We buy equipment by tender for public technical colleges and training workshops. They need a six-axis collaborative robot arm that staff and students can work beside, to load machines, pack parts and learn on.

1. Carry 10 kg at a reach of 1,300 mm, from the shoulder's axis to the tool's axis with the tool square to the stretched arm. Repeat a position within ±0.2 mm.
2. Turn every axis at 100°/s or more, by at least 300° each way; 150° is enough at the elbow.
3. Work without a fence, to ISO 10218-1, with no cable along the outside to catch on. Students guide it by the forearm, which needs 300 mm or more of replaceable grip.
4. If power fails, hold the load; the tool may sink 100 mm from rest. One person must be able to free a joint with hand tools.
5. Fit our pedestals (four M8 threads on a 170 mm circle, two 8 mm pins 134 mm apart, midway between threads) and our benches (M6 inserts on a 254 mm square). On the bench, its base stays within 350 mm square.
6. Take tools to ISO 9409-1-50-4-M6 and round tools of 28 mm, and feed them 24 V, 500 mA through an eight-pin M8 connector.
7. Run from our 48 V cabinets at 350 W on average, indoors, sealed to IP54.
8. Weigh at most 40 kg with its bench fixings, for two people to lift.
9. Let a technician change a joint in an hour without cutting a wire. We tender spares again every few years, so gears and bearings must come in sizes that several suppliers sell.
10. 3,000 arms a year, at a price of 15,000 euros each without cabinet. Among offers that comply, the lowest price wins.
11. Bidders should have machining, grinding, sheet metal, welding and assembly, and suppliers of castings, forgings, extrusions, mouldings, springs, coatings, electronics and drives.

# The design

**What the stretched arm asks**

The worst case is the arm held level with 10 kg at its end. The load alone asks 10 × 9.81 × 1.30 = 128 Nm of the shoulder. I estimate another 112 Nm for the arm's own weight and 3 Nm for the forearm's grip, so about 243 Nm. At the elbow the load asks 10 × 9.81 × 0.688 = 67 Nm, and the total is about 108 Nm. Wrist 1 needs about 17 Nm.

**Three joint sizes**

One joint size throughout would save tools. But a gear and motor for the shoulder weigh 4.5 kg, against 0.84 kg for a wrist's. Three large wrists would add 11 kg at about 1.2 m, or 130 Nm, and the shoulder couldn't carry them. Six different sizes would suit the loads best but multiply tools and spares. I use three: large at base and shoulder, medium at the elbow, small at the wrists.

The links are 612 and 572.3 mm, and the last wrist offset is 115.7 mm, which makes 1,300 mm. The forearm runs 127.8 mm beside the upper arm, so the two can fold past each other.

**Gears without backlash**

A planetary reducer with 3 arcminutes of play would let the tool wander 1.1 mm at 1,300 mm. I choose strain wave gears of 101:1, in catalogue sizes 32, 25 and 17, each with a crossed roller bearing. Frameless motors drive them. At 70 % efficiency, rounded down:

- Shoulder: 3.5 × 101 × 0.7 = 247 Nm rated, against 243 needed.
- Elbow: 1.65 × 101 × 0.7 = 116 Nm, against 108.
- Wrists: 0.56 × 101 × 0.7 = 39 Nm, against 17. The rest is for tools whose weight sits off the flange.

The controller limits the peaks to 330, 150 and 56 Nm. The gears bear 281, 140 and 51 Nm on average. At 2,020 rpm the large joints turn at 120°/s; at 3,030 rpm the others reach 180°/s. The base's bearing must also take 330 Nm of tilt, and up to 550 Nm when the shoulder's brake slips, which its supplier has to confirm. The base's drive and brake tilt the shoulder's bearing as hard, and the elbow's smaller one too when the upper arm stands upright and the forearm level. The supplier has to confirm both, and if the elbow's can't bear it, that joint needs a larger gear.

**Wires that survive a whole turn**

Cables outside would catch hands, and a slip ring in each joint costs money and wears. Instead a hollow axle runs from each output flange back through the motor shaft, and four lines pass through it: supply, return and a bus pair. A rubber bushing grips the wires at the rear, so they twist over the joint's length. In the large joints that is 167 mm, and a full turn gives 360 / 0.167 = 2,160°/m. The wrists have only 106 mm, or 3,400°/m, close to the 3,440°/m that I estimate for AWG24. So the wires there are thin, and fuses guard them.

The same axle carries an encoder disc. With the encoder on the motor shaft, each joint has two. A second processor on each drive board compares them and can cut the drive by itself. Motor current shows contact with a person.

**A brake that slips before the gear breaks**

A friction brake strong enough on its own would need more force and a bigger coil. Here a spring lifts a pin between the three arms of a steel star on the motor shaft, and a small solenoid holds it down. The star is clamped between dry linings. In the large joints it slips at 2 × 0.3 × 290 N × 0.021 m × 101 = 370 Nm, above the 243 Nm of the load. At a friction of 0.45 it slips at about 550 Nm, below the gear's momentary 841 Nm.

The star may turn 120° before an arm meets the pin, which is 1.2° at the joint. Shoulder, elbow and wrist 1 together then drop the tool by 44 mm. Next the brakes slip until they have taken up the fall. At a friction of 0.3 the shoulder slips 1.2° × 243 / (370 − 243) = 2.3°, or 52 mm at the tool; the elbow adds 23 mm and the wrist 1 mm. That makes about 120 mm, leaving out the gears' own friction. To free a joint, a technician props the arm, takes off the cap and presses the plunger.

**Tubes sized for stiffness**

The upper tube is 108 mm across with a 3 mm wall. When the brake slips at 550 Nm, its bored ends see 550,000 / 22,150 = 25 MPa, and about 75 MPa at the pin's hole, against a yield of 170 MPa, so strength isn't the limit. Under 10 kg this tube lets the tool sink 0.4 mm, and the forearm's 85 by 2.5 mm tube another 0.2 mm. A 60 mm upper tube with the same wall would give 2.6 mm. Both are extruded 6063, bonded over turned 6061 ends and pinned. A pulled-on chloroprene sleeve is the students' grip.

**Couplings that come apart from the side**

Screws from inside would mean stripping a joint to remove it. So the hexagon screws stay in their threads, their heads pass through keyholes, and a 10° twist seats them. A guide pin stops the twist and a radial M3 screw locks it. At the large couplings, ten M6 screws hold 10 × 6,000 N × 0.15 × 0.066 m = 590 Nm by friction. That is only 7 % above the brake's 550 Nm, so they need a twisting test too, and class 8.8 if they slip. At the elbow ten stainless M4 would hold about 207 Nm, above the 150 Nm peak but below the brake's highest slip of about 265 Nm. At the wrists eight stainless M3 would hold about 70 Nm, against a peak of 56 and a slip of 92. In both places the pin or the locking screw would have to take the rest. If that screw sheared, the coupling could twist back to its keyholes and drop the arm. So the M4 and M3 are of class 8.8, which hold 10 × 3,900 N × 0.15 × 0.051 m = 298 Nm and 8 × 2,200 N × 0.15 × 0.039 m = 103 Nm, if a twisting test confirms the friction of 0.15. When the upper arm stands upright and the forearm level, the base's brake can twist the M4 at the top of the upper tube with up to 550 Nm, which leaves 252 Nm to the locking screws there. One shears at about 0.6 × 700 MPa × 5.03 mm² = 2,110 N, or 97 Nm at a radius of 46 mm. Three would be enough only if all bore alike, so there are five, for 485 Nm.

**Housings cast to meet the price**

A large housing milled from solid starts as a 10.4 kg block, most of which becomes chips. The price rules that out, with seven housings in each arm. The small ones, 9,000 a year, are pressure die cast in A380. The large, medium and elbow housings are gravity die cast in A356, where risers can feed the thick bosses. Cavities get draft, and seats get stock for machining. Gear, stator and bearing seats are all bored from the output end.

Flanges, axles and shafts are turned. Brake stars, pressure plates and rear plates are blanked. Caps are moulded in PC-ABS and close on foam gaskets. Lip seals close the joints, and a PTFE ring under a rubber band covers each moving seam.

**Foot, bench plate and tool end**

The foot fits the pedestal directly. For benches it stands on a 305 mm square plate, 19 mm thick. The tool flange has the ISO face and the M8 connector, with a small board behind it that makes 24 V at 600 mA. A split acetal clamp with a 28 mm bore holds round tools; it counts toward the 10 kg.

**Assembly and service**

Each joint is built aside: rear bearing, stator, shaft and shield from the front, then brake, gear and output flange, then board, encoder and rear plate. The arm is coupled from the foot outward, wires are plugged and tied, then the seams and caps are closed, and the tool clamp goes on last. The plugs pass through a keyhole in the rear plate and through the axle, so no wire is cut.

**Check against the brief**

1. Payload: to be tested. The shoulder has only 4 Nm in hand on estimated weights and efficiency. A load centred 50 mm beyond the tool face and turned to its farthest reach asks about 7 Nm more, which it can hold only for a short time. Reach: met, 1,300 mm. Repeatability: to be tested.
2. Speed: met at the motors' rated speed, 120 and 180°/s. Travel: met by the joints, 360°, and 168° at the elbow, where the arm meets itself; missed at the shoulder on bench and pedestal alike. When the upper arm points down, the elbow swings under the foot and strikes the bench, the floor or the column, whatever the column's height. Makers of such arms quote the joint's own travel, so I ask the buyer whether that is enough here. The life of the wrist wires at full twist is to be tested.
3. ISO 10218-1: missed at the elbow, the rest to be tested. The folded tubes leave a gap of about 28 mm, and their ends at the elbow only about 12 mm, which can catch a finger or a hand, so force limits must cover it. The elbow housing must also grow 14 mm taller, which gives a finger the 25 mm of ISO 13854 but adds some weight to the shoulder's load. It also moves the wrists 14 mm sideways, and the cap of wrist 2 then meets the shoulder's housing just before the elbow has turned 168°. So the wrists' offsets and the arm's travel have to be worked out with it. No outside cables: met beyond the foot. Grip: met, 356 mm; with the wrists off, a new one stretches over the 88 mm tube end.
4. Holding: to be tested. Sinking: missed at the lowest friction, about 120 mm against 100. Brake stars with four arms would bring it to about 90 mm, and have to be worked out. Freeing by hand: to be tested, since one person must also prop the arm. A telescopic screw prop for 1,000 N, which isn't in the model yet, has to come in the box, to be set under the part that hangs out farthest from the freed joint. There it bears at most the whole weight, (34.2 + 10) × 9.81 = 434 N. The trial must also show which lengths it needs.
5. Bench: met; the plate is 305 mm square. Pedestal: met. Two round pin holes with 0.03 mm of play would need pins spaced to about 0.02 mm, so one of the foot's holes is a slot toward the other, and the pins may stand 0.5 mm nearer or farther apart.
6. Tool face, 28 mm bore and connector: met, 600 mA. The clamp's hold on a 10 kg tool is to be tested, since acetal creeps; if it slips, the clamp must be aluminium.
7. IP54 and 350 W: to be tested. A full shoulder lift alone gives out 243 × 2.09 = 510 W, so 350 W holds only as an average.
8. Mass: met by estimate, 34.2 kg.
9. Joint change in an hour: to be tested. No cut wires: met. Gears and bearings: met, in catalogue sizes. The lip seals on the output flanges are made to size.
10. Price: not costed, which must be done before release. Cast housings, shared joint sizes and extruded tubes serve it.

**Open points**

- Holding up its release: the gap at the elbow, the sinking tool, the costing, and the buyer's answer on shoulder travel. If the joint's own travel isn't enough, the arm needs another layout, still to be worked out. The model that follows has neither the wider gap, nor four-armed stars, nor another layout.

design.py (build123d, millimetres) builds the pieces and their assembly, and ends with product, the parts list, where each made piece names the folder of its shop programs. Its other words: bodies: what moves as one, the first standing still; joins: how the copies of a body hold; joints: a tree, each at 0 in the pose drawn; stops: copies that meet at the end of a range; couples: gears, screws, belts and cables; followers: pushed along until they touch; springs: their two ends; order: each copy with the way it comes from, and how far; show: about six seconds of the product at work; stands: false if it is held, hung or bolted down; mounted: what a wall, door or bench holds; yearly: how many are made in a year; spec: the ratings, loads, sizes and flows of such a product; drives: what moves each axis; tools: tool points with their payload; unit: two parts of one bought reducer or screw; harnesses: wires and cables with their ends, holds and runs, cut to length. Part 1 of 3:

FILE: design.py
"""Six-axis collaborative robot arm, 10 kg payload and 1300 mm reach, on its bench plate, with sleeve and tool clamp."""

from collections import namedtuple
from functools import cache
from math import asin, cos, degrees, prod, radians, sin, sqrt, tan

from build123d import *


# ---- The three joint sizes. Heights are measured along the joint's axis from its output face; the side port looks along +x.
SIZES = dict(
    name=("Large", "Medium", "Small"),
    r=(74.5, 58, 45),
    port_z=(89.3, 67.6, 61.7),
    port_x=(86.7, 67.5, 54),
    crotch=(6, 5, 4),  # blend between barrel and port, where it is tightest
    flange_t=(3.5, 3, 2.2),
    mouth=(10.5, 7.6, 6),  # where the barrel begins
    rim=(143, 104.5, 90.5),  # middle of the slanted rim
    crown=(176, 134, 113.5),
    crown_tilt=(10, 12, 12),
    cap_corner=(12, 12, 10),
    cap_wall=(2.5, 2, 2),
    post_r=(64.5, 49, 37),
    post_m=(4, 3, 3),
    post_stud=(10, 8, 6),  # male end of a board post
    cap_posts=(((30, 20), (90, 10), (150, 0), (210, 0), (270, 10), (330, 20)), ((45, 14), (135, 0), (225, 0), (315, 14)), ((60, 14), (180, 0), (300, 14))),  # angle, length
    wall=(3, 2.8, 2.5),
    stock=(1.2, 1.2, 0.5),  # on the casting's machined faces
    web=(5, 4.5, 4),  # bulkhead and rear wall
    bolts=(10, 10, 8),  # coupling
    bolt_m=(6, 4, 3),
    bolt_l=(14, 12, 8),
    bolt_r=(66, 51, 39),
    keyhole=(12, 9, 7),
    land_h=(1.6, 1, 0.8),  # carries the slide ring on the output flange, and stays under the spanner
    align_l=(20, 16, 16),  # alignment screw
    lock_at=((), (72, 108, 252, 288), ()),  # more such screws, in the housing's port only
    pilot_r=(59, 46, 34),  # spigot and seal hub
    hub_fillet=(1, 0.5, 0.5),  # where the output flange's rim meets its seal hub
    neck_bore=(100, 82, 61),  # of a tube end, under the groove for its bolt heads
    neck_fillet=(3, 1.5, 1.5),  # in that groove's corners
    seal_w=(6, 4, 2.5),
    flange_seal=((24, 32, 4), (19, 27, 4), (16, 22, 3)),  # on the motor shaft: bore, outside, width
    shield_seal=((25, 32, 4), (20, 26, 4), (17, 23, 3)),
    gear=(32, 25, 17),  # catalogue size of the hat-type strain wave gear
    gear_r=(71, 55, 40),
    spline_r=(55, 42.5, 30),
    cup_r=(41, 32, 22),
    spline_z=((9.5, 23.5), (7, 17), (5, 11.5)),
    shoulder=(50, 40, 30),  # seat of the gear
    gear_m=(5, 4, 3),
    gear_screw_r=(66, 51, 37),
    gear_screw_at=(0, 15, 0),
    gear_screw_l=(35, 30, 25),
    out_screw_r=(50, 38.5, 27),
    out_screw_l=(30, 25, 16),
    out_screw_z=(2, 0, 1),
    stator_r=(47.5, 40, 30),
    rotor_r=(27, 26, 15),
    stack=((61, 106), (49, 73.5), (40, 54)),  # laminations
    end_turns=(7, 5, 5),
    end_turns_r=(43.5, 36.5, 27.5),  # 1.5 or more clear of the cast wall
    lead_pocket=(12, 10, 8),  # in the end winding
    lead_hole=(16, 14, 11),
    lead_rise=(4.5, 3, 3.5),  # of the motor's leads over its laminations
    deck=(119.5, 84.5, 65),  # back of the motor's rear wall
    bearing=("6805", "6804", "6803"),
    axle_bearing=("6804", "6802", "6801"),
    axle_r=(10, 7.5, 6),
    axle_bore=(16, 12, 9),
    brake_at=(240, 255, 240),
    reader_at=(180, 180, 120),
    hub_r=(19, 15, 13),  # brake hub
    hub_pin_l=(8, 6, 6),
    star_arm=((12, 3), (12, 3), (8.5, 2.4)),  # width at root and tip
    clutch=((0.6, 0.9, 0.65), (0.5, 0.75, 0.5), (0.4, 0.55, 0.35)),  # its disc spring: thickness, free rise of the cone, squeeze
    circlip=((36, 1.75, 4.2), (28.6, 1.5, 3.5), (24.9, 1.2, 3.1)),  # DIN 471: groove, thickness, width
    board=(136, 98.5, 79),
    board_r=(69.5, 53.5, 41),
    heat_posts=((270, 330), (225, 315), ()),  # these posts clamp the heat plate to their bosses
    plugs_x=(46, 33, 23),  # the row of sockets
    notch_x=(58.5, 44, 32),  # the wires rise past the board here
    post_l=(16, 12, 12),
    disc_r=(28, 20, 15),
    bushing_bore=(3.4, 2.5, 2),
    heavy_sockets=(("J1", "J3"), ("J3",), ()),  # these power sockets are XT30, the others Nano-Fit
)
Size = namedtuple("Size", SIZES)
LARGE, MEDIUM, SMALL = (Size(*column) for column in zip(*SIZES.values()))

# ---- Links and pose
UPPER_ARM, FOREARM, ELBOW_STEP = 612, 572.3, 127.8
BASE_TURN, SHOULDER_LEAN, ELBOW_OPEN, WRIST_1_TURN, WRIST_2_TURN = 1.5, 4, 18.8, 15, -1
UPPER_TUBE, FORE_TUBE = (108, 3), (85, 2.5)  # diameter, wall
TUBE_SPIGOT, SOCKET_STOCK, GLUE_LINE, TUBE_PIN_D, TUBE_PIN_L, TUBE_PIN_Z = 30, 0.4, 0.08, 4, 6, 10
SLEEVE_T, SLEEVE_FROM, SLEEVE_L = 3, 24, 356
TIE_MOUNT, TIE_MOUNT_H, TIE_Z = 12.5, 4.5, 32
SLEEVE_BORE = 83  # free size; the tube stretches it

# ---- Housings and caps
SLANT, SKIRT, FLANK_BLEND, DOME = 20, 4, 0.45, 12  # the last two in barrel radii
BEAD, BEAD_H, CAP_GAP = 1.2, 3.4, 0.5
DRAFT, RIB = 1.2, 2.7
LIP, LAND_W, BAND_T, SLIDE_T, SEAM_PLAY = 0.8, 0.9, 1, 0.5, 0.2
BAND_EDGE = 0.6
EDGE_BREAK = 0.3  # on cut edges that a hand meets
GASKET_T, GASKET_W, GASKET_GAP = 3, 3.2, 2.15  # closed-cell foam, squeezed by a third in the rebate of the cap
CAP_SCREW_L, POST_DEPTH = 8, 7

# ---- Couplings and fits. Screws that clamp metal go in with medium threadlocker
SPIGOT, PILOT_DEPTH, TWIST, GUIDE_AT, GUIDE_D, GUIDE_L, GUIDE_DEPTH = 6.5, 7, 10, 181, 3, 8, 6
ALIGN_Z, ALIGN_SPOT, ALIGN_HOLE, ALIGN_THREAD = 4, 6.2, 3.2, 6.3
SLIP, BOND, PRESS, BEARING_FIT, GRIP, LEAD_IN = 0.02, 0.03, 0.015, 0.005, 0.04, 0.4  # on the radius
PILOT_PLAY, SHRINK_FIT, SEAT_FIT = 0.05, 0.045, 0.008
AXLE_FIT, STRETCH = 0.0035, 0.035  # parts of the diameter

# ---- Drive, brake and encoders
RATIO, GEAR_SCREWS, OUTPUT_SCREWS, BRIM_T, SHIELD_T, WAVE_T, FLANGE_LIP = 101, 12, 16, 3, 3, 1, 1.5
PIN_D, PIN_HEAD, HEAD_T, PIN_L, PIN_LIFT, PIN_ROOT, PIN_FLAT, PIN_SINK, PIN_SPOT, PIN_MOUTH = 5, 12, 3, 16, 3.5, 0.4, 0.4, 1, 13, 6.2
SPRING_D, SPRING_WIRE, SPRING_L, SPRING_FREE, SPRING_POCKET = 4.5, 0.3, 7, 14, 4.8  # 0.3 N lifted, 0.6 N held down
STAR_Z, STAR_T, STAR_ARMS, STAR_RING, STAR_PLAY, THRUST_T, THRUST_PLAY, PRESSURE_T, HUB_FLAT = 3, 1.2, 3, 4, 0.2, 0.8, 0.15, 0.8, 1
ARM_ROOT, ARM_BLEND, HAUNCH, HAUNCH_AT, HAUNCH_R, TIP_R, TIP_GAP = 7.5, 9, 5.5, 33, 10, 1.2, 0.7  # root and haunch are measured from the hub
HUB_PIN_D, HUB_PIN_Z, HUB_PIN_BITE, HUB_PIN_SLOT = 2, 3.5, 1.3, 2.06
SOLENOID, SOLENOID_NOSE, SOLENOID_POLE, PLUNGER_D, PLUNGER_GAP, ROD_D = (12, 14, 18), 6.4, 5, 6, 0.3, 3
SOLENOID_STROKE, COLLAR_D, COLLAR_T, COLLAR_BORE = 4.5, 4.4, 0.6, 4.6
READER_H, READER_SCREWS, DISC_DROP, DISC_T, SHIM_T, CODE_RING_T = 9, 17, 5, 0.6, 0.2, 1.5
HUB_SCREW_L, HUB_SCREW_AT, HUB_SCREW_POINT, HUB_SCREW_DEPTH, DIMPLE, DIMPLE_HOLE = 5, 165, 0.9, 0.64, 2, 1
BOARD_T, REAR_T, BUSHING_HOLE, NOTCH_W, SCOOP_W, LEAD_Y, TIE_HOLE, ANCHOR_EYE = 1.6, 1.5, 9, 30, 54, -9, 2.2, 2.8
PLUG_HOLE, PLUG_HOLE_X, HEAT_T, HEAT_RECESS, GAP_PAD_T = 14, -8.5, 2.5, 0.8, 1
MOTOR_Y, AXLE_POWER_Y, AXLE_BUS_Y, PORT_BUS_Y, PORT_POWER_Y, READER_SOCKET, NOTCH_R = -19.5, -7, 2.5, 10, 19.5, 19.5, 2

# ---- Foot and plate
PLATE, PLATE_T, PLATE_HOLES, PLATE_HOLE, PLATE_EDGE = 305, 19, 254, 8, 0.5
PLATE_CORNER, PLATE_THREAD, FOOT_SCREW_L = 1, 15.5, 30
FOOT_H, FOOT_BOLT_R, FOOT_HOLE, LUG_H, LUG_R, LUG_TIP, LUG_BLEND, LUG_ROUND = 38, 85, 8.5, 15, 13, 95, 12, 2.5
LUG_BREAK_R = 78  # the lugs' upper edges are broken from here outward
FOOT_BORE, DOWEL_D, DOWEL_L, DOWEL_R, DOWEL_SLOT, GLAND_Z, GLAND_SPOT = 115, 8, 16, 67, 1, 16, 24
LEDGE_BORE, LEDGE_H, EARTH_R, EARTH_AT, LUG_T, FOOT_TIE_AT, FOOT_TIE_MOUNT = 92, 7, 51.5, 160, 0.8, -50, 10

# ---- Tool flange to ISO 9409-1-50-4-M6, and the clamp on it
TOOL_L, TOOL_SPIGOT, TOOL_SPIGOT_L, TOOL_CHAMFER = 30.5, 63, 6.5, 5
TOOL_BOLT_R, TOOL_RECESS, TOOL_DEPTH, TOOL_PIN, TOOL_SINK = 25, 31.5, 6, 6, 7
SOCKET_X, SOCKET_Z, POCKET_W, POCKET_Z, POCKET_R, POCKET_FILLET = 36, -16, 32, -8, 6, 2
TOOL_BOARD_R, TOOL_BOARD_Z, TOOL_BOARD_FLAT, TOOL_BOARD_SCREW_R, TOOL_BOARD_HOLE = 24.5, -17, 15, 20.5, 2.7
CLAMP_DISC, CLAMP_W, CLAMP_L, CLAMP_BORE, CLAMP_BORE_Z, CLAMP_SLIT = 14, 38, 70, 28, 41, 4
CLAMP_SCREW_Z, CLAMP_SCREW_Y, CLAMP_SINK, CLAMP_TURN = 63, 10, 5, -45
# Flanged steel sleeves take the tool screws' preload, and each nips 43 mm2 of acetal
LIMITER_D, LIMITER_HOLE, LIMITER_L, LIMITER_FLANGE, LIMITER_FLANGE_T, CLAMP_COUNTERBORE = 8.65, 8.5, 9.5, 11.3, 1, 11.5

# ---- Standard parts
PITCH = {2.5: 0.45, 3: 0.5, 4: 0.7, 5: 0.8, 6: 1, 8: 1.25, 16: 1.5}
CLEAR = {2.5: 2.9, 3: 3.4, 4: 4.5, 5: 5.5, 6: 6.6}
CAP_HEAD = {2.5: (4.5, 2), 3: (5.5, 2.5), 4: (7, 3), 5: (8.5, 4), 6: (10, 5)}  # diameter, key
BUTTON_HEAD = {3: (5.7, 1.65, 2), 4: (7.6, 2.2, 2.5), 8: (14, 4.4, 5)}  # diameter, height, key
HEX_HEAD = {3: (5.5, 2, 6, 0.5), 4: (7, 2.8, 8, 0.8), 6: (10, 4, 11, 1.6)}  # flats, height, washer, its thickness
FOOT_WASHER = 8.4, 16, 1.6  # ISO 7089
BEARINGS = {"6801": (12, 21, 5), "6802": (15, 24, 5), "6803": (17, 26, 5), "6804": (20, 32, 7), "6805": (25, 37, 7)}

UP = (Align.CENTER, Align.CENTER, Align.MIN)
DOWN = (Align.CENTER, Align.CENTER, Align.MAX)
FLIP = Rot(180, 0, 0)


# ======== Sizes that follow from the table
def polar(r, angle):
    return r * cos(radians(angle)), r * sin(radians(angle))


def lean(depth, angle=DRAFT):
    return depth * tan(radians(angle))


def port(s):
    """The port's coupling face: z points out of it, x to its grease hole."""
    return Location(Plane((s.port_x, 0, s.port_z), (0, 0, 1), (1, 0, 0)))


def rim_plane(s, up=0):
    return Plane(Pos(0, 0, s.rim + up) * Rot(0, -SLANT, 0))


def wall_r(s, z):
    """Inside of the barrel behind the bulkhead."""
    return s.r - s.wall - lean(s.rim + lean(s.r, SLANT) - z)


def bolt_angles(s):
    return [(k + 0.5) * 360 / s.bolts for k in range(s.bolts)]


def gear_angles(s):
    return [s.gear_screw_at + k * 360 / GEAR_SCREWS for k in range(GEAR_SCREWS)]


def seal_top(s):
    return s.spline_z[1] - s.gear_m - 0.3


def front_bearing_z(s):
    return s.shoulder + SHIELD_T - BEARINGS[s.bearing][2]


def rear_bearing_z(s):
    return s.deck - 1.5 - BEARINGS[s.bearing][2]


def lead_z(s):
    return s.stack[1] + s.lead_rise


def lead_x(s):
    return sqrt((s.stator_r - 1) ** 2 - LEAD_Y ** 2) - s.lead_pocket / 2


def lead_window(s):
    """Centre of the window for the motor leads. It is sunk in the wall of the motor tube, so that its edges are blunt and stand clear of them."""
    return lead_x(s) + s.lead_hole / 2, LEAD_Y


def slide_r(s):
    """The slide ring's two seats."""
    return s.r - BAND_T - SLIDE_T


def brake_r(s):
    return s.stator_r + 4


def hub_top(s):
    return s.board - 3.5


def plate_z(s):
    return s.board + BOARD_T + s.post_l


def disc_z(s):
    return plate_z(s) - DISC_DROP


def cap_seats(s):
    """Angle and height of the faces that the cap's bosses stand on."""
    return [(angle, plate_z(s) + REAR_T + length) for angle, length in s.cap_posts]


def bolt_thread(s):
    return round(s.bolt_l - s.flange_t - HEX_HEAD[s.bolt_m][3] + 1.7 * PITCH[s.bolt_m], 1)


def gear_thread(s):
    return round(s.spline_z[1] + s.gear_screw_l - s.shoulder + 1.7 * PITCH[s.gear_m], 1)


def boss_z(s, angle):
    """The faced top of a boss under the board."""
    return s.board - (HEAT_T if angle in s.heat_posts else 0)


def post_thread(s, top):
    return top - s.board + s.post_stud


def drill_depth(m, thread):
    return thread + 2 * PITCH[m]


def reader_screws(s):
    return [Rot(0, 0, s.reader_at) * Pos(s.disc_r + 5, side * READER_SCREWS / 2) for side in (1, -1)]


OUTPUT_ANGLES = [(k + 0.5) * 360 / OUTPUT_SCREWS for k in range(OUTPUT_SCREWS)]
ELBOW_FACE = 2 * MEDIUM.port_z - ELBOW_STEP
ELBOW_COUPLING = Pos(0, 0, ELBOW_FACE) * Rot(0, 0, -90) * FLIP
ELBOW_CAP_THREAD = 7
FOOT_COUPLING = Pos(0, 0, FOOT_H) * Rot(0, 0, 90)
GLAND_SEAT = Location(Plane((0, LARGE.r - 1.5, GLAND_Z), (1, 0, 0), (0, 1, 0)))
EARTH_SEAT = Rot(0, 0, EARTH_AT) * Pos(EARTH_R, 0, LEDGE_H)
FOOT_TIE_SEAT = Rot(0, 0, FOOT_TIE_AT) * Pos(EARTH_R, 0, LEDGE_H)
TOOL_FACE = Pos(0, 0, -TOOL_L) * Rot(0, 180, 0)
SOCKET_SEAT = Location(Plane((-SOCKET_X, 0, SOCKET_Z), (0, 1, 0), (-1, 0, 0)))


def align_seat(s):
    """The alignment screw goes through the port's wall into the spigot, so that a mated coupling can't twist back."""
    return Location(Plane((s.r - 0.5, 0, -ALIGN_Z), (0, 1, 0), (1, 0, 0)))


def align_thread(s):
    return Location(Plane((s.pilot_r, 0, -ALIGN_Z), (0, 1, 0), (1, 0, 0)))


# Each tube end: the joint size that it fits, its tube, the rise of its flare, the radius of the flare's root, its height, the side of its pin
TubeEnd = namedtuple("TubeEnd", "size tube rise root height pin_side")
SHOULDER_END, UPPER_ELBOW_END = TubeEnd(LARGE, UPPER_TUBE, 5, 8, 25, 1), TubeEnd(MEDIUM, UPPER_TUBE, 0.5, 2, 12, -1)
FORE_ELBOW_END, WRIST_END = TubeEnd(MEDIUM, FORE_TUBE, 1, 6, 24, 1), TubeEnd(SMALL, FORE_TUBE, 1.5, 3, 12, -1)
UPPER_SPAN, FORE_SPAN = UPPER_ARM - LARGE.port_x - MEDIUM.port_x, FOREARM - MEDIUM.port_x - SMALL.port_x
UPPER_TUBE_L = UPPER_SPAN - SHOULDER_END.height - UPPER_ELBOW_END.height
FORE_TUBE_L = FORE_SPAN - FORE_ELBOW_END.height - WRIST_END.height


# ======== Sketches and features that several pieces share
def outline(points):
    """Corners (r, z), (r, z, chamfer) or (r, z, -radius), as points (r, z, radius of the arc that ends there; positive if it turns left)."""
    path = []
    for before, (r, z, *edge), after in zip([points[-1], *points], points, [*points[1:], points[0]]):
        if not edge:
            path.append((r, z, 0))
            continue
        corner = Vector(r, z)
        back, on = ((Vector(*p[:2]) - corner).normalized() for p in (before, after))
        leg = edge[0] if edge[0] > 0 else -edge[0] / tan(radians(back.get_angle(on)) / 2)
        arc = 0 if edge[0] > 0 else edge[0] if back.cross(on).Z > 0 else -edge[0]
        path += [(r + back.X * leg, z + back.Y * leg, 0), (r + on.X * leg, z + on.Y * leg, arc)]
    return path


def section(points):
    """Half section of a round piece."""
    path = outline(points)
    with BuildSketch(Plane.XZ) as sketch:
        with BuildLine():
            for a, b in zip([path[-1], *path], path):
                RadiusArc(a[:2], b[:2], -b[2]) if b[2] else Line(a[:2], b[:2])
        make_face()
    return sketch.sketch


def ring_section(inner, outer, z0, z1):
    return section([(inner, z0), (outer, z0), (outer, z1), (inner, z1)])


@cache
def tapped(m, thread, depth=None, pitch=None):
    """A tapped hole under z = 0, with the drilled hole below its thread."""
    core, depth = (m - (pitch or PITCH[m])) / 2, depth or drill_depth(m, thread)
    with BuildPart() as hole:
        revolve(section([(0, 0), (m / 2, 0), (m / 2, -thread), (core, -thread), (core, -depth), (0, -depth - lean(core, 20))]), Axis.Z)
    return hole.part


@cache
def coupling_holes(s):
    """What a coupling face takes: pilot bore, bolt threads, guide pin hole and the alignment screw's hole."""
    with BuildPart() as holes:
        revolve(section([(0, 0), (s.pilot_r + LEAD_IN, 0), (s.pilot_r, -LEAD_IN), (s.pilot_r, -PILOT_DEPTH), (0, -PILOT_DEPTH)]), Axis.Z)
        with Locations(*[polar(s.bolt_r, a) for a in bolt_angles(s)]):
            add(tapped(s.bolt_m, bolt_thread(s)))
        with Locations(polar(s.bolt_r, GUIDE_AT)):
            add(reamed(GUIDE_D, GUIDE_DEPTH))
        with Locations(align_seat(s)):
            Cylinder(ALIGN_HOLE / 2, s.r - s.pilot_r, align=DOWN)
            Cylinder(ALIGN_SPOT / 2, 8, align=UP)
    return holes.part


@cache
def reamed(d, depth):
    """A reamed blind hole under z = 0, with the drilled hole below it."""
    core = d / 2 - 0.1
    with BuildPart() as hole:
        revolve(section([(0, 0), (d / 2, 0), (d / 2, -depth), (core, -depth), (core, -depth - 0.6), (0, -depth - 0.6 - lean(core, 20))]), Axis.Z)
    return hole.part


@cache
def countersink(d):
    with BuildPart() as cone:
        Cone(0, d / 2, d / 2, align=DOWN)
    return cone.part


@cache
def rib(inner, outer, width, height, draft=DRAFT):
    """A drafted rib with round ends along +x, standing on z = 0; the sizes are those of its top."""
    grow = 2 * lean(height, draft)
    with BuildPart() as part:
        with BuildSketch(), Locations(((inner + outer) / 2, 0)):
            SlotOverall(outer - inner + grow, width + grow)
        extrude(amount=height, taper=draft)
    return part.part


def keyholes(s):
    """Keyhole tracks for the coupling bolts, and the guide pin's groove."""
    with BuildSketch() as sketch:
        for angle, width in [*((a, CLEAR[s.bolt_m]) for a in bolt_angles(s)), (GUIDE_AT, GUIDE_D + 0.1)]:
            with BuildLine(mode=Mode.PRIVATE):
                track = CenterArc((0, 0), s.bolt_r, angle, TWIST)
            SlotArc(track.edge(), width)
        with Locations(*[polar(s.bolt_r, a + TWIST) for a in bolt_angles(s)]):
            Circle(s.keyhole / 2)
    return sketch.sketch


# ======== Housings. The roots of ribs and bosses are drawn sharp, where a toolmaker rounds them
@cache
def tee(s):
    """Barrel and port, both overlong, with a blend that is tight in the crotch and widens toward the flanks."""
    r, tight, wide, far, w = s.r, s.crotch, FLANK_BLEND * s.r, s.r + 70, sqrt(0.5)
    slope = (r + tight - wide) / r
    with BuildPart() as barrel:
        Cylinder(r, 2 * far)
        with BuildSketch(Plane.XZ):
            Polygon((0, -wide), (r + 1, -wide - slope * (r + 1)), (r + 1, wide + slope * (r + 1)), (0, wide), align=None)
        extrude(amount=far, both=True, mode=Mode.SUBTRACT)
    with BuildPart() as stub:
        Cylinder(r, 2 * far, rotation=(0, 90, 0))
        for side in (1, -1):
            split(bisect_by=Plane((wide, 0, 0), z_dir=(1, 0, side * slope)))
    faces = [*barrel.faces().filter_by(GeomType.CYLINDER), *barrel.faces().filter_by(Axis.Z), *stub.faces().filter_by(GeomType.CYLINDER), *stub.faces().filter_by(Axis.X)]
    for y in (r, -r):
        for side in (1, -1):
            net = [[(a, v, side * (a + blend)), (a, v, side * a), (a + blend, v, side * a)] for a, v, blend in ((r, 0, tight), (r, y, tight), (0, y, wide))]
            faces.append(Face.make_bezier_surface(net, [[u * v for v in (1, w, 1)] for u in (1, w, 1)]))
        with BuildLine() as flank:
            Line((0, y, wide), (0, y, -wide))
            for side in (1, -1):
                TangentArc((0, y, side * wide), (wide, y, 0), tangent=(0, 0, -side))
        faces.append(Face(flank.wire()))
    with BuildPart() as part, Locations((0, 0, s.port_z)):
        add(Solid(Shell(faces)).fix())
    return part.part


@cache
def skin(s, start):
    """The outside of a housing as cast, from start to the slanted rim."""
    with BuildPart() as part:
        add(tee(s))
        split(bisect_by=Plane.XY.offset(start - s.stock))
        split(bisect_by=Plane(port(s)).offset(s.stock), keep=Keep.BOTTOM)
        split(bisect_by=rim_plane(s), keep=Keep.BOTTOM)
    return part.part


@cache
def port_room(s, floor, locks=()):
    """The hollow of the port between its bosses. Above floor it opens into the barrel"""
    depth, mouth, top = s.port_x - 0.4 * s.r, s.r - s.wall - 0.5, s.crown + 20
    with BuildPart() as room:
        with Locations(port(s) * Pos(0, 0, -depth)):
            Cone(mouth - lean(depth), mouth, depth + s.stock, align=UP)
            with Locations(*[Rot(0, 0, a) for a in bolt_angles(s)]):
                add(rib(s.pilot_r - s.stock, s.r + s.bolt_m, 2 * s.bolt_m + 0.5, depth + 1), mode=Mode.SUBTRACT)
            with Locations(*[Rot(0, 0, a) for a in (0, GUIDE_AT, *locks)]):
                add(rib(s.pilot_r - s.stock, s.r + 3, 2 * GUIDE_D + 0.5, depth + 1), mode=Mode.SUBTRACT)
        revolve(section([(0, 0), (s.r, 0), (s.r, floor), (wall_r(s, floor + 2), floor + 2), (wall_r(s, top), top), (0, top)]), Axis.Z, mode=Mode.SUBTRACT)
    return room.part


@cache
def rear_room(s):
    """The hollow under the cap: round the motor tube, between ribs and bosses"""
    floor, top, tube = s.shoulder + s.web, s.crown + 20, s.stator_r + s.wall
    with BuildPart() as room:
        revolve(section([(0, s.deck), (tube, s.deck), (tube + lean(s.deck - floor), floor, -1.5), (wall_r(s, floor), floor, -1.5), (wall_r(s, top), top), (0, top)]), Axis.Z)
        for angle in gear_angles(s):
            with Locations(Pos(0, 0, floor - 1) * Rot(0, 0, angle)):
                if 20 < angle < 340:
                    joined = angle in dict(s.cap_posts) and s.post_r - s.post_m < tube + 3
                    add(rib(tube - (6 if joined else 2), s.r, 2 * s.post_m if joined else RIB, s.deck - floor - 2), mode=Mode.SUBTRACT)
                if angle in dict(s.cap_posts):
                    add(rib(s.post_r - s.post_m - 0.8, s.r + 4, 2 * s.post_m + 1.6, boss_z(s, angle) - floor), mode=Mode.SUBTRACT)
                else:
                    add(rib(s.gear_screw_r - s.gear_m - 1, s.r + 4, 2 * s.gear_m + 1, gear_thread(s) + 6 - s.web, 3), mode=Mode.SUBTRACT)
        with Locations((*polar(brake_r(s), s.brake_at), floor - 1)):
            Cone(4.6 + lean(s.deck - floor), 4.6, s.deck - floor + 1, align=UP, mode=Mode.SUBTRACT)
    return room.part


def pillars(s, seats):
    """The round tops of the screw bosses"""
    with BuildPart() as part:
        for angle, top in seats:
            x, y = polar(s.post_r, angle)
            height = max(top - s.rim - lean(x, SLANT), 0) + 3
            with Locations((x, y, top)):
                Cone(s.post_m + 0.5 + lean(height), s.post_m + 0.5, height, align=DOWN)
    return part.part


def board_bosses(s):
    """As cast, with stock for facing."""
    return pillars(s, [(angle, boss_z(s, angle) + s.stock) for angle, _ in s.cap_posts])


def front_room_profile(s):
    """The hollow for gear and motor, as cast"""
    start, ceiling, seat, hub = s.mouth - LIP - s.stock, s.deck - s.web, BEARINGS[s.bearing][1] / 2, rear_bearing_z(s)
    gear, stator, step = s.gear_r + 0.2 - s.stock, s.stator_r + 0.2 - s.stock, s.shoulder - s.stock
    return [(0, start), (gear, start), (gear - lean(step - start), step, -1), (stator, step), (stator - lean(ceiling - step), ceiling, -1),
            (seat + 3.3, ceiling, -1), (seat + 3, hub), (seat - 1.7, hub), (seat - 2.2, s.deck), (0, s.deck)]


def housing_bore(s):
    """Seats of seal, gear, shield, stator and rear bearing, all bored from the output end"""
    seat, hub, start = BEARINGS[s.bearing][1] / 2 - SEAT_FIT, rear_bearing_z(s), s.mouth - LIP
    wide = [(s.gear_r + 0.8, start), (s.gear_r + 0.5, start + 0.6), (s.gear_r + 0.5, seal_top(s)), (s.gear_r, seal_top(s)), (s.gear_r, s.shoulder),
            (s.stator_r + 1 + LEAD_IN, s.shoulder), (s.stator_r + 1, s.shoulder + LEAD_IN), (s.stator_r + 1, s.shoulder + SHIELD_T),
            (s.stator_r + 0.3, s.shoulder + SHIELD_T), (s.stator_r, s.shoulder + SHIELD_T + 0.3), (s.stator_r, s.stack[1]), (s.stator_r - 2.5, s.stack[1])]
    narrow = [(seat + LEAD_IN, hub), (seat, hub + LEAD_IN), (seat, s.deck - 1.5), (seat - 1.5, s.deck - 1.5), (seat - 1.5, s.deck + 1)]
    return wide, narrow


@cache
def make_housing(s):
    start = s.mouth - LIP
    with BuildPart() as housing:
        add(skin(s, start))
        add(rear_room(s), mode=Mode.SUBTRACT)
        add(port_room(s, s.shoulder + s.web, s.lock_at), mode=Mode.SUBTRACT)
        add(board_bosses(s))
        revolve(section(front_room_profile(s)), Axis.Z, mode=Mode.SUBTRACT)
        # turned: end face, the lip for the slide ring, and the seats
        split(bisect_by=Plane.XY.offset(start))
        revolve(ring_section(slide_r(s), s.r + 6, 0, s.mouth), Axis.Z, mode=Mode.SUBTRACT)
        for bore in housing_bore(s):
            revolve(section([(0, bore[0][1]), *bore, (0, bore[-1][1])]), Axis.Z, mode=Mode.SUBTRACT)
        # milled: the port's coupling, the window for the motor leads, the board's bosses, threads, and the brake pin's seat and guide
        split(bisect_by=Plane(port(s)), keep=Keep.BOTTOM)
        add(port(s) * coupling_holes(s), mode=Mode.SUBTRACT)
        for angle in s.lock_at:
            with Locations(port(s) * Rot(0, 0, angle) * align_seat(s)):
                Cylinder(ALIGN_HOLE / 2, s.r - s.pilot_r, align=DOWN, mode=Mode.SUBTRACT)
                Cylinder(ALIGN_SPOT / 2, 8, align=UP, mode=Mode.SUBTRACT)
        with Locations((*lead_window(s), s.deck)):
            Cylinder(s.lead_hole / 2, s.deck - s.stack[1] + 1, align=DOWN, mode=Mode.SUBTRACT)
        with Locations(*[Pos(*polar(s.gear_screw_r, a), s.shoulder) * FLIP for a in gear_angles(s)]):
            add(tapped(s.gear_m, gear_thread(s)), mode=Mode.SUBTRACT)
        for angle, _ in s.cap_posts:
            with Locations((*polar(s.post_r, angle), boss_z(s, angle))):
                Cylinder(s.post_m + 1, s.stock, align=UP, mode=Mode.SUBTRACT)
                add(tapped(s.post_m, post_thread(s, boss_z(s, angle))), mode=Mode.SUBTRACT)
        with Locations((*polar(brake_r(s), s.brake_at), s.deck - PIN_SINK)):
            Cylinder(PIN_SPOT / 2, PIN_SINK, align=UP, mode=Mode.SUBTRACT)
            Cylinder(SPRING_POCKET / 2, PIN_L + SPRING_L, align=DOWN, mode=Mode.SUBTRACT)
            Cylinder(PIN_D / 2, PIN_L + 1, align=DOWN, mode=Mode.SUBTRACT)
            add(countersink(PIN_MOUTH), mode=Mode.SUBTRACT)
    return housing.part


ELBOW_FLOOR = ELBOW_FACE + PILOT_DEPTH - 0.5


@cache
def elbow_room():
    """The hollow of the elbow housing, which has no drive"""
    s = MEDIUM
    start, top = ELBOW_FACE - s.stock, s.crown + 20
    with BuildPart() as room:
        revolve(section([(0, start), (s.pilot_r - s.stock - 0.4, start), (s.pilot_r - s.stock, ELBOW_FLOOR), (wall_r(s, ELBOW_FLOOR), ELBOW_FLOOR, -1.5), (wall_r(s, top), top), (0, top)]), Axis.Z)
        with Locations(*[Pos(0, 0, ELBOW_FLOOR) * Rot(0, 0, a + 90) for a in [*bolt_angles(s), 180 - GUIDE_AT]]):
            add(rib(s.bolt_r - s.bolt_m, s.r + 4, 2 * s.bolt_m, 8, 3), mode=Mode.SUBTRACT)
        for angle, seat in cap_seats(s):
            with Locations(Pos(0, 0, start) * Rot(0, 0, angle)):
                add(rib(s.post_r - s.post_m - 0.8, s.r + 4, 2 * s.post_m + 1.6, seat - start, 1), mode=Mode.SUBTRACT)
    return room.part


@cache
def make_elbow_housing():
    s = MEDIUM
    with BuildPart() as housing:
        add(skin(s, ELBOW_FACE))
        add(elbow_room(), mode=Mode.SUBTRACT)
        add(port_room(s, ELBOW_FLOOR + 15), mode=Mode.SUBTRACT)
        add(pillars(s, cap_seats(s)))
        for face in (port(s), ELBOW_COUPLING):
            split(bisect_by=Plane(face), keep=Keep.BOTTOM)
            add(face * coupling_holes(s), mode=Mode.SUBTRACT)
        with Locations(*[(*polar(s.post_r, angle), seat) for angle, seat in cap_seats(s)]):
            add(tapped(s.post_m, ELBOW_CAP_THREAD), mode=Mode.SUBTRACT)
    return housing.part


# ======== Caps. The inside corners of their screw wells are drawn sharp
def rim_oval(s, r, up):
    """A circle as seen along the axis, lying in the slant of the rim."""
    with BuildSketch(rim_plane(s, up)) as sketch:
        Ellipse(r / cos(radians(SLANT)), r)
    return sketch.sketch


def dome(s, wall):
    """Skirt and tilted crown of a cap, wall inside its outer face."""
    with BuildPart() as part:
        loft([rim_oval(s, s.r - wall - lean(up, SKIRT), up) for up in (-5 if wall else 2, 60)])
        with Locations(Pos(0, 0, s.crown) * Rot(0, -s.crown_tilt, 0) * Pos(0, 0, -DOME * s.r)):
            Sphere(DOME * s.r - wall, rotation=(0, 90, 0), mode=Mode.INTERSECT)
        fillet(part.faces().filter_by(GeomType.SPHERE).edges(), s.cap_corner - wall)
    return part.part


def screw_wells(s, wall):
    """The recesses of the cap's screws, open to the outside; with wall, the bosses round them."""
    half, height = BUTTON_HEAD[s.post_m][0] / 2 + 0.7 + wall, 25
    with BuildPart() as part:
        for angle, seat in cap_seats(s):
            with Locations(Pos(0, 0, seat + s.cap_wall - wall + height) * Rot(0, 0, angle) * FLIP):
                add(rib(s.post_r - half, s.r + 3 * half, 2 * half, height, 6))
    return part.part


@cache
def cap_outside(s):
    with BuildPart() as part:
        add(dome(s, 0))
        add(screw_wells(s, 0), mode=Mode.SUBTRACT)
        loft([rim_oval(s, s.r + out, CAP_GAP + up) for out, up in ((BEAD, 0), (BEAD - 0.05, BEAD_H), (-0.8, BEAD_H + 2))], ruled=True)
    return part.part


@cache
def cap_inside(s):
    with BuildPart() as part:
        add(dome(s, s.cap_wall))
        add(screw_wells(s, s.cap_wall), mode=Mode.SUBTRACT)
        loft([rim_oval(s, s.r + 0.1, 0), rim_oval(s, s.r, GASKET_GAP)])
        with Locations(*[(*polar(s.post_r, angle), seat) for angle, seat in cap_seats(s)]):
            Cylinder(CLEAR[s.post_m] / 2, s.cap_wall, align=UP)
    return part.part


@cache
def make_cap(s):
    with BuildPart() as cap:
        add(cap_outside(s))
        add(cap_inside(s), mode=Mode.SUBTRACT)
    return cap.part


def gasket_ovals(s):
    """Half axes of the gasket's outer and inner edge."""
    return [(r / cos(radians(SLANT)), r) for r in (s.r - 0.1, s.r - 0.1 - GASKET_W)]


@cache
def make_gasket(s):
    outer, inner = gasket_ovals(s)
    with BuildPart() as gasket:
        with BuildSketch():
            Ellipse(*outer)
            Ellipse(*inner, mode=Mode.SUBTRACT)
        extrude(amount=GASKET_T)
    return gasket.part


# ======== Output side of a joint but for the flange's rim and the flat ring
def flange_seal_z(s):
    return s.spline_z[0] - s.flange_seal[2]


def flange_profile(s):
    """Without the channel for the bolt heads, which leaves the slide ring's land standing."""
    seat, top, bore, land, seal = s.spline_z[0], seal_top(s), s.axle_bore / 2, s.flange_t + s.land_h, s.flange_seal[1] / 2
    return [(bore, -SPIGOT, 0.8), (s.pilot_r - PILOT_PLAY, -SPIGOT, LEAD_IN), (s.pilot_r - PILOT_PLAY, 0), (s.r, 0, 0.3), (s.r, s.flange_t, 0.3), (slide_r(s), s.flange_t), (slide_r(s), land),
            (s.pilot_r, land), (s.pilot_r, top, LEAD_IN), (s.spline_r + SLIP, top, LEAD_IN), (s.spline_r + SLIP, seat), (seal, seat, LEAD_IN), (seal, flange_seal_z(s)),
            (s.axle_r, flange_seal_z(s), LEAD_IN), (s.axle_r, FLANGE_LIP - SPIGOT), (bore, FLANGE_LIP - SPIGOT)]


def bolt_channel(s):
    return s.pilot_r + 0.2, slide_r(s) - LAND_W


def grease_way(s):
    return s.pilot_r - s.cup_r + 3.5


@cache
def make_output_flange(s):
    hub, land = bolt_channel(s)
    with BuildPart() as flange:
        revolve(section(flange_profile(s)), Axis.Z)
        revolve(section([(hub, s.flange_t, -s.hub_fillet), (land, s.flange_t), (land, s.mouth), (hub, s.mouth)]), Axis.Z, mode=Mode.SUBTRACT)
        extrude(keyholes(s), amount=s.mouth, mode=Mode.SUBTRACT)
        with Locations(*[(*polar(s.out_screw_r, a), s.out_screw_z) for a in OUTPUT_ANGLES]):
            Cylinder(CLEAR[s.gear_m] / 2, s.spline_z[0] - s.out_screw_z, align=UP, mode=Mode.SUBTRACT)
            Cylinder(CAP_HEAD[s.gear_m][0] / 2 + 0.5, SPIGOT + s.out_screw_z, align=DOWN, mode=Mode.SUBTRACT)
        # the alignment screw's hole goes on to the wave generator: with the screw out it vents the gear and takes a grease needle
        with Locations(align_thread(s)):
            add(tapped(3, ALIGN_THREAD, grease_way(s)), mode=Mode.SUBTRACT)
        with Locations((s.cup_r - 2, 0, -ALIGN_Z)):
            Cylinder(1, ALIGN_Z + s.spline_z[0], align=UP, mode=Mode.SUBTRACT)
    return flange.part


def encoder_hub_z(s):
    return disc_z(s) - 4.5, disc_z(s) + 2


def encoder_seat_r(s):
    return s.axle_r - 0.5


def dimple(s):
    """The conical seat of the encoder hub's screw in the axle; z points outward."""
    return Rot(0, 0, HUB_SCREW_AT) * Pos(encoder_seat_r(s) - SLIP, 0, encoder_hub_z(s)[0] + 2.2) * Rot(0, 90, 0)


def axle_profile(s):
    bore, foot, step, (shoulder, top) = s.axle_bore / 2, FLANGE_LIP - SPIGOT, hub_top(s) + 1, encoder_hub_z(s)
    tight, seat = round((1 + AXLE_FIT) * s.axle_r, 3), encoder_seat_r(s) - SLIP
    return [(bore, foot, 0.7), (tight, foot, 0.3), (tight, flange_seal_z(s)), (s.axle_r + BEARING_FIT, flange_seal_z(s) + 1), (s.axle_r + BEARING_FIT, step),
            (s.axle_r - SLIP, step + 1), (s.axle_r - SLIP, shoulder), (seat, shoulder), (seat, top, 0.3), (bore, top, 0.3)]


@cache
def make_axle(s):
    """Pressed into the output flange at any angle; the joint's zero is taught afterwards, and the dimple keeps it."""
    with BuildPart() as axle:
        revolve(section(axle_profile(s)), Axis.Z)
        with Locations(dimple(s)):
            Cylinder(DIMPLE_HOLE / 2, 3, align=DOWN, mode=Mode.SUBTRACT)
            add(countersink(DIMPLE), mode=Mode.SUBTRACT)
    return axle.part


@cache
def make_axle_bush(s):
    """Keeps the wires off the edge of the axle's mouth. It is slit, and its barb snaps behind the flange's lip."""
    seat, floor, barb = s.axle_bore / 2, -SPIGOT, FLANGE_LIP - SPIGOT
    with BuildPart() as bush:
        revolve(section([(seat - 0.4, floor - 0.6, -1.2), (seat + 2, floor - 0.6), (seat + 2, floor), (seat, floor), (seat, barb), (seat + 0.4, barb),
                         (seat - 0.1, barb + 0.8), (seat - 0.4, barb + 0.8)]), Axis.Z, 325)
    return bush.part


def seam_width(s):
    return s.mouth - s.flange_t - SEAM_PLAY


SLIDE_ARC = 359.9  # the strip's ends butt


@cache
def make_slide_ring(s):
    """The flat ring presses it on the housing's lip and on the flange's land, which shuts the seam."""
    with BuildPart() as ring:
        revolve(ring_section(slide_r(s), s.r - BAND_T, s.mouth - seam_width(s), s.mouth), Axis.Z, SLIDE_ARC)
    return ring.part


@cache
def make_flat_ring(s):
    with BuildPart() as ring:
        revolve(ring_section(s.r - BAND_T - GRIP, s.r - GRIP, s.mouth - seam_width(s), s.mouth), Axis.Z)
    return ring.part


@cache
def make_lip_seal(s):
    low, top, outer, hub = seal_top(s) - s.seal_w, seal_top(s), s.gear_r + 0.5, s.pilot_r
    with BuildPart() as seal:
        revolve(section([(hub + 1.2, low), (outer, low), (outer, top), (outer - 1.5, top), (outer - 1.5, low + 1), (hub + 2, low + 1), (hub + 1, top - 0.5), (hub - 0.15, top - 0.9)]), Axis.Z)
    return seal.part


@cache
def make_shaft_seal(bore, outside, width):
    """Two of these on the motor shaft keep the gear's grease from motor, brake and encoders. The lip is at the top."""
    shaft, outer = bore / 2, outside / 2
    with BuildPart() as seal:
        revolve(section([(shaft + 0.5, 0), (outer, 0, 0.3), (outer, width), (outer - 1, width), (outer - 1, 1), (shaft + 1.4, 1), (shaft + 0.7, width - 0.4), (shaft - 0.15, width - 0.8)]), Axis.Z)
    return seal.part


# ======== The strain wave gear with its crossed roller bearing, one bought unit
# Teeth and rollers are left out, and the oval cam is drawn round
@cache
def make_flexspline(s):
    low, teeth, cup, top, boss = s.spline_z[0] + 1, s.spline_z[1], s.cup_r, s.shoulder, s.spline_r + 3
    with BuildPart() as hat:
        revolve(section([(cup - 0.7, low), (cup, low), (cup, teeth), (cup - 0.2, teeth + 1), (cup - 0.2, top - 1.8, -1), (boss, top - 1.8), (boss, top - BRIM_T),
                         (s.gear_r - SLIP, top - BRIM_T), (s.gear_r - SLIP, top, LEAD_IN), (boss, top), (boss, top - 1.2), (cup - 0.7, top - 1.2, -1.6)]), Axis.Z)
        with Locations(*[polar(s.gear_screw_r, a) for a in gear_angles(s)]):
            Cylinder(CLEAR[s.gear_m] / 2, top, align=UP, mode=Mode.SUBTRACT)
    return hat.part


@cache
def make_circular_spline(s):
    low, top = s.spline_z
    with BuildPart() as spline:
        revolve(section([(s.cup_r + 0.1, low), (s.spline_r, low, LEAD_IN), (s.spline_r, top), (s.cup_r + 0.1, top)]), Axis.Z)
        with Locations(*[polar(s.out_screw_r, a) for a in OUTPUT_ANGLES]):
            Cylinder(CLEAR[s.gear_m] / 2, top, align=UP, mode=Mode.SUBTRACT)
    return spline.part


@cache
def make_wave_generator(s):
    low, top, bore, race = s.spline_z[0] + 1, s.spline_z[1], s.axle_r + 2, s.cup_r - 0.8
    with BuildPart() as cam:
        revolve(section([(bore, low), (0.78 * race, low), (0.78 * race, low + 1), (0.93 * race, low + 1), (0.93 * race, low), (race, low), (race, top), (0.93 * race, top),
                         (0.93 * race, top - 1), (0.78 * race, top - 1), (0.78 * race, top), (bore + 3, top), (bore + 3, top + 5), (bore, top + 5, 0.2)]), Axis.Z)
    return cam.part


def raceway(s):
    """Radius, height and half width of the rollers' square track."""
    return s.spline_r + 2, (s.spline_z[1] + s.shoulder - BRIM_T) / 2 + 1, 0.7 * s.gear_m


@cache
def make_main_outer(s):
    (r, z, half), low, top = raceway(s), s.spline_z[1], s.shoulder - BRIM_T
    with BuildPart() as ring:
        revolve(section([(r + 0.05, low), (s.gear_r - SLIP, low), (s.gear_r - SLIP, top), (r + 0.05, top), (r + 0.05, z + half), (r + 0.05 + half, z), (r + 0.05, z - half)]), Axis.Z)
        with Locations(*[polar(s.gear_screw_r, a) for a in gear_angles(s)]):
            Cylinder(CLEAR[s.gear_m] / 2, top, align=UP, mode=Mode.SUBTRACT)
    return ring.part


def output_thread(s):
    return s.out_screw_z + s.out_screw_l - s.spline_z[1] + 1.5


@cache
def make_main_inner(s):
    (r, z, half), low, top = raceway(s), s.spline_z[1], s.shoulder - BRIM_T - 0.5
    with BuildPart() as ring:
        revolve(section([(s.cup_r + 1.5, low), (r, low), (r, z - half), (r + half, z), (r, z + half), (r, top), (s.cup_r + 1.5, top)]), Axis.Z)
        with Locations(*[(*polar(s.out_screw_r, a), low) for a in OUTPUT_ANGLES]):
            Cylinder(s.gear_m / 2, output_thread(s), align=UP, mode=Mode.SUBTRACT)
    return ring.part


# ======== Motor
@cache
def make_stator(s):
    """Its leads leave a pocket in the end winding. They stand up in it, inside the bore, and go through the window ahead of the stator."""
    (low, top), bore, coil = s.stack, s.rotor_r + 0.6, s.end_turns_r
    with BuildPart() as stator:
        revolve(section([(bore, low), (bore + 2, low), (bore + 2, low - s.end_turns, -2), (coil, low - s.end_turns, -2), (coil, low), (s.stator_r - BOND, low),
                         (s.stator_r - BOND, top, 0.2), (coil, top), (coil, top + s.end_turns, -1), (bore + 2, top + s.end_turns, -2), (bore + 2, top), (bore, top)]), Axis.Z)
        with Locations((0, 0, low)), PolarLocations(bore, 18):
            Box(3, 1.5, top - low, align=UP, mode=Mode.SUBTRACT)
        with Locations((lead_x(s), LEAD_Y, top)):
            Box(s.lead_pocket, s.lead_pocket, s.end_turns, align=(Align.MIN, Align.CENTER, Align.MIN), mode=Mode.SUBTRACT)
    return stator.part


@cache
def make_rotor(s):
    (low, top), bore = s.stack, s.axle_r + 3.5
    with BuildPart() as rotor:
        revolve(section([(bore, low, LEAD_IN), (s.rotor_r, low), (s.rotor_r, top), (bore, top)]), Axis.Z)
        with Locations((0, 0, low)), PolarLocations(s.rotor_r, 16):
            Box(4, 0.8, top - low, align=UP, mode=Mode.SUBTRACT)
    return rotor.part


def shaft_profile(s):
    bore, end, journal, seat = s.axle_r + 0.5, s.axle_r + 2 + PRESS, s.axle_r + 2.5 + BEARING_FIT, s.axle_r + 3.5 - BOND
    low, cam, front, rear, top = s.spline_z[0] + 1, s.spline_z[1] + 5, s.shoulder + SHIELD_T, rear_bearing_z(s), hub_top(s) - BEARINGS[s.axle_bearing][2] - 1
    nose, track = flange_seal_z(s) + 0.6, s.flange_seal[0] / 2 - SLIP
    return [(bore, nose), (track, nose, LEAD_IN), (track, low), (end, low), (end, cam), (journal, cam, 0.2), (journal, front), (seat, front),
            (seat, s.stack[0] - 2), (seat + 1.5, s.stack[0] - 2), (seat + 1.5, s.stack[0]), (seat, s.stack[0]),
            (seat, rear, 0.3), (journal, rear), (journal, s.deck - 1.8, 0.2), (end, s.deck - 1.8), (end, top, LEAD_IN), (bore, top)]


def slot_floor(s):
    return s.deck + HUB_PIN_Z - HUB_PIN_D / 2 - 0.3


@cache
def make_motor_shaft(s):
    """The slot in its rear end takes the brake hub's pin."""
    with BuildPart() as shaft:
        revolve(section(shaft_profile(s)), Axis.Z)
        with Locations((s.axle_r, 0, slot_floor(s))):
            Box(s.axle_r, HUB_PIN_SLOT, 2 * HUB_PIN_D, align=UP, mode=Mode.SUBTRACT)
    return shaft.part


def shield_seal_z(s):
    return front_bearing_z(s) - WAVE_T - 1.5

def shield_profile(s):
    """The front bearing slides in its seat, and the wave spring sets its preload while the retaining compound cures."""
    seat, floor, top, rim = BEARINGS[s.bearing][1] / 2 + BOND / 2, front_bearing_z(s) - WAVE_T, s.shoulder + SHIELD_T, s.stator_r + 1 + SHRINK_FIT
    seal, low = s.shield_seal[1] / 2, shield_seal_z(s) - s.shield_seal[2]
    return [(seal, low, LEAD_IN), (seat + 3, low, LEAD_IN), (seat + 3, s.shoulder), (rim, s.shoulder), (rim, top, 0.3), (seat, top, LEAD_IN), (seat, floor),
            (s.axle_r + 3, floor), (s.axle_r + 3, shield_seal_z(s)), (seal, shield_seal_z(s))]


def puller_groove(s):
    """Root radius and both flanks of the groove by which a puller draws the shield."""
    return BEARINGS[s.bearing][1] / 2 + 1.5, shield_seal_z(s) - 1, shield_seal_z(s) + 1


@cache
def make_bearing_shield(s):
    root, low, top = puller_groove(s)
    with BuildPart() as shield:
        revolve(section(shield_profile(s)), Axis.Z)
        revolve(ring_section(root, s.stator_r, low, top), Axis.Z, mode=Mode.SUBTRACT)
    return shield.part


@cache
def make_wave_spring(s):
    seat = BEARINGS[s.bearing][1] / 2
    with BuildPart() as spring:  # drawn flat, at its fitted height
        revolve(ring_section(seat - 2.4, seat - 0.4, front_bearing_z(s) - WAVE_T, front_bearing_z(s)), Axis.Z)
    return spring.part


@cache
def make_bearing_ring(number, outer):
    """All ball bearings are sealed on both sides, greased for life, and ordered with C3 clearance, which their press fits and a warm shaft take up in part."""
    bore, outside, width = BEARINGS[number]
    middle = (bore + 0.32 * (outside - bore)) / 2
    edge, race = (outside / 2, middle + 0.05) if outer else (bore / 2, middle)
    with BuildPart() as ring:
        revolve(section([(race, 0), (edge, 0, 0.3), (edge, width, 0.3), (race, width)]), Axis.Z)
    return ring.part


# ======== Brake
# A disc spring under a circlip clamps the star between two dry linings with 290, 170 or 67 N, on the flat of its curve, so that wear changes little.
def pressure_plate_z(s):
    return s.deck + STAR_Z + STAR_T + THRUST_T


def circlip_groove(s):
    """Root radius and both flanks. The spring holds the circlip against the upper one."""
    (sheet, rise, squeeze), (root, thick, _) = s.clutch, s.circlip
    under = pressure_plate_z(s) + PRESSURE_T + sheet + rise - squeeze
    return root / 2, under - 0.1, under + thick


def brake_hub_profile(s):
    _, outside, width = BEARINGS[s.axle_bearing]
    bore, low, collar, top, rim = s.axle_r + 2, s.deck - 1.5, s.deck + STAR_Z - THRUST_T, hub_top(s), s.hub_r + STAR_RING
    return [(bore, low, 0.3), (bore + 1.8, low), (bore + 1.8, s.deck + 1), (rim, s.deck + 1), (rim, collar), (s.hub_r, collar), (s.hub_r, top - CODE_RING_T), (code_ring_r(s), top - CODE_RING_T),
            (code_ring_r(s), top, 0.3), (outside / 2 - SEAT_FIT, top, LEAD_IN), (outside / 2 - SEAT_FIT, top - width), (bore + 0.5, top - width), (bore, top - width - 0.5)]


def code_ring_r(s):
    return s.hub_r - 0.5


def hub_flats(s):
    """Distance from the axis and lower end of the two flats that drive the pressure plate. They leave it room to follow the linings' wear."""
    return s.hub_r - HUB_FLAT, pressure_plate_z(s) - 0.5


def hub_pin_seat(s):
    """The inner end of the pin that keys the brake hub to the motor shaft; z points outward."""
    return Pos(s.axle_r + 2 - HUB_PIN_BITE, 0, s.deck + HUB_PIN_Z) * Rot(0, 90, 0)


@cache
def make_brake_hub(s):
    """Pressed on the shaft and keyed by a radial pin, which the star keeps in."""
    (root, low, top), (flat_y, flat_z) = circlip_groove(s), hub_flats(s)
    with BuildPart() as hub:
        revolve(section(brake_hub_profile(s)), Axis.Z)
        revolve(ring_section(root, s.hub_r + 1, low, top), Axis.Z, mode=Mode.SUBTRACT)
        with Locations((0, 0, flat_z)), PolarLocations(flat_y, 2, 90):
            Box(2 * HUB_FLAT, s.hub_r, hub_top(s) - flat_z, align=(Align.MIN, Align.CENTER, Align.MIN), mode=Mode.SUBTRACT)
        with Locations(hub_pin_seat(s)):
            Cylinder(HUB_PIN_D / 2, s.hub_r, align=UP, mode=Mode.SUBTRACT)
    return hub.part


def pressure_plate_bore(s):
    """Corners (x, y, radius) of a round bore with two flats."""
    bore, flat_y = s.hub_r + THRUST_PLAY, hub_flats(s)[0] + THRUST_PLAY / 2
    half = degrees(asin(flat_y / bore))
    side = [(bore, -half, 1), *((bore / cos(radians(half / 3)), share * half / 1.5, bore - 0.8) for share in (-1, 0, 1)), (bore, half, 1)]
    return [(*polar(r, turn + angle), radius) for turn in (0, 180) for r, angle, radius in side]


@cache
def make_pressure_plate(s):
    with BuildPart() as plate:
        Cylinder(s.hub_r + STAR_RING, PRESSURE_T, align=UP)
        extrude(flat(pressure_plate_bore(s)), amount=PRESSURE_T, dir=(0, 0, 1), mode=Mode.SUBTRACT)
    return plate.part


@cache
def make_thrust_washer(s):
    with BuildPart() as washer:
        revolve(ring_section(s.hub_r + THRUST_PLAY, s.hub_r + STAR_RING, 0, THRUST_T), Axis.Z)
    return washer.part


@cache
def make_disc_spring(s):
    """At its fitted height."""
    (sheet, rise, squeeze), inner, outer = s.clutch, s.hub_r + THRUST_PLAY, s.hub_r + STAR_RING
    with BuildPart() as spring:
        revolve(section([(inner, rise - squeeze), (outer, 0), (outer, sheet), (inner, sheet + rise - squeeze)]), Axis.Z)
    return spring.part


@cache
def make_circlip(s):
    """Drawn with an even width"""
    root, thick, width = s.circlip
    with BuildPart() as clip:
        with BuildSketch():
            Circle(root / 2 + width)
            with Locations(*[(root / 2 + width - 1, side * 3.2) for side in (1, -1)]):
                Circle(2.2)
                Circle(1, mode=Mode.SUBTRACT)
            Circle(root / 2, mode=Mode.SUBTRACT)
            Rectangle(root, 2.4, align=(Align.MIN, Align.CENTER), mode=Mode.SUBTRACT)
        extrude(amount=-thick)
    return clip.part


def star_outline(s):
    """Corners (x, y, radius) of the star, whose arms pass over the pin's head, and strike it when it is lifted."""
    (root, tip), pitch = s.star_arm, 360 / STAR_ARMS
    flank = [(brake_r(s) - ROD_D / 2 - TIP_GAP, tip / 2, TIP_R), (s.hub_r + ARM_ROOT, root / 2, ARM_BLEND), (*polar(s.hub_r + HAUNCH, HAUNCH_AT), HAUNCH_R)]
    arm = [*((x, -y, radius) for x, y, radius in reversed(flank)), *flank, (*polar(s.hub_r + STAR_RING, pitch / 2), HAUNCH_R)]
    return [corner for k in range(STAR_ARMS) for corner in swung(k * pitch, arm)]


def swung(angle, corners):
    """Corners (x, y, radius), turned about the origin."""
    return [(*tuple(Vector(x, y).rotate(Axis.Z, angle))[:2], radius) for x, y, radius in corners]


def star_bore(s):
    return 2 * (s.hub_r + STAR_PLAY)


def flat(corners):
    """A flat outline through corners (x, y, radius)."""
    return Plane.XZ.to_local_coords(section([(x, y, -radius) for x, y, radius in corners]))


@cache
def make_brake_star(s):
    """Its tapered arms are springs: at full speed, with the clutch driving on, one takes up the star's own 0.3 J at 1130 MPa, with a blow of 1410 N at most."""
    with BuildPart() as star:
        extrude(flat(star_outline(s)), amount=STAR_T, dir=(0, 0, 1))
        Cylinder(star_bore(s) / 2, STAR_T, align=UP, mode=Mode.SUBTRACT)
    return star.part


def pin_profile():
    stem = PIN_D / 2 - SLIP
    return [(0, -PIN_L), (stem, -PIN_L, 0.2), (stem, 0, -PIN_ROOT), (PIN_HEAD / 2, 0), (PIN_HEAD / 2, HEAD_T, 0.3), (0, HEAD_T)]


@cache
def make_brake_pin():
    """The flat vents the room under it."""
    with BuildPart() as pin:
        revolve(section(pin_profile()), Axis.Z)
        with Locations((PIN_D / 2 - PIN_FLAT, 0, -PIN_ROOT)):
            Box(PIN_D, PIN_D, PIN_L, align=(Align.MIN, Align.CENTER, Align.MAX), mode=Mode.SUBTRACT)
    return pin.part


@cache
def make_brake_spring():
    with BuildPart() as spring:
        revolve(ring_section(SPRING_D / 2 - SPRING_WIRE, SPRING_D / 2, 0, SPRING_L), Axis.Z)
    return spring.part


@cache
def make_solenoid(s):
    """It pulls in on 48 V for 0.2 s, and holds on a fifth of that. At 100 C it still starts with 1 N and holds with 1.2, where spring and weight ask 0.4 and 0.7."""
    top, stop = s.board + BOARD_T, s.deck - PIN_SINK + HEAD_T + PIN_LIFT
    with BuildPart() as solenoid, Locations(Rot(0, 0, s.brake_at) * Pos(brake_r(s), 0, top)):
        Box(*SOLENOID, align=UP)
        with Locations((0, 0, 1.2)):
            Box(SOLENOID[0], SOLENOID[1] - 2, SOLENOID[2] - 2.4, align=UP, mode=Mode.SUBTRACT)
            Cylinder(SOLENOID[1] / 2 - 1.2, SOLENOID[2] - 2.4, align=UP)
        Cylinder(SOLENOID_NOSE / 2, top - stop, align=DOWN)
        Cylinder(ROD_D / 2 + 0.05, 60, mode=Mode.SUBTRACT)
        with Locations((0, 0, stop - top)):
            Cylinder(COLLAR_BORE / 2, COLLAR_T + SOLENOID_STROKE - PLUNGER_GAP, align=UP, mode=Mode.SUBTRACT)
        with Locations((0, 0, SOLENOID_POLE)):
            Cylinder(PLUNGER_D / 2 + 0.05, SOLENOID[2], align=UP, mode=Mode.SUBTRACT)
    return solenoid.part


@cache
def make_plunger(s):
    """It stands on the pin's head. A finger on its button releases the brake; the arm is propped first, which unloads the pin and keeps the arm from falling."""
    foot, top = s.deck - PIN_SINK + HEAD_T, s.board + BOARD_T
    rod, core, pole, button = ROD_D / 2, PLUNGER_D / 2, top + SOLENOID_POLE + PLUNGER_GAP, top + SOLENOID[2] + 0.6
    with BuildPart() as plunger, Locations(polar(brake_r(s), s.brake_at)):
        with Locations((0, 0, button)):
            Cylinder(rod, button - foot, align=DOWN)
            Cylinder(core, button - pole, align=DOWN)
            Cylinder(core + 0.5, 1.5, align=UP)
        with Locations((0, 0, foot + PIN_LIFT)):  # the collar in the solenoid's nose keeps it captive
            Cylinder(COLLAR_D / 2, COLLAR_T, align=UP)
    return plunger.part


# ======== Encoders, board and rear plate
@cache
def make_motor_code_ring(s):
    with BuildPart() as ring:
        revolve(ring_section(code_ring_r(s) + BOND, s.hub_r + 7, hub_top(s) - CODE_RING_T, hub_top(s)), Axis.Z)
    return ring.part


def motor_reader_x(s):
    return -s.hub_r - 4.5


@cache
def make_motor_reader():
    with BuildPart() as reader:
        Box(5, 7, 2, align=DOWN)
    return reader.part


def encoder_hub_profile(s):
    (low, top), seat, bore = encoder_hub_z(s), disc_z(s) - SHIM_T, encoder_seat_r(s)
    return [(bore, low, 0.2), (s.axle_r + 4, low, LEAD_IN), (s.axle_r + 4, seat), (s.axle_r + 1.5 - SLIP, seat), (s.axle_r + 1.5 - SLIP, top, LEAD_IN), (bore, top)]


@cache
def make_encoder_hub(s):
    """It stands on the axle's shoulder, and the screw's cone in the dimple clocks it, so it goes back as it was after a change of board.
    Its disc only tells which turn the motor is in, each 3.6 degrees of the joint; the joint's zero and fine angle come from the motor's encoder."""
    with BuildPart() as hub:
        revolve(section(encoder_hub_profile(s)), Axis.Z)
        with Locations(dimple(s)):
            Cylinder(1.25, 10, mode=Mode.SUBTRACT)
    return hub.part
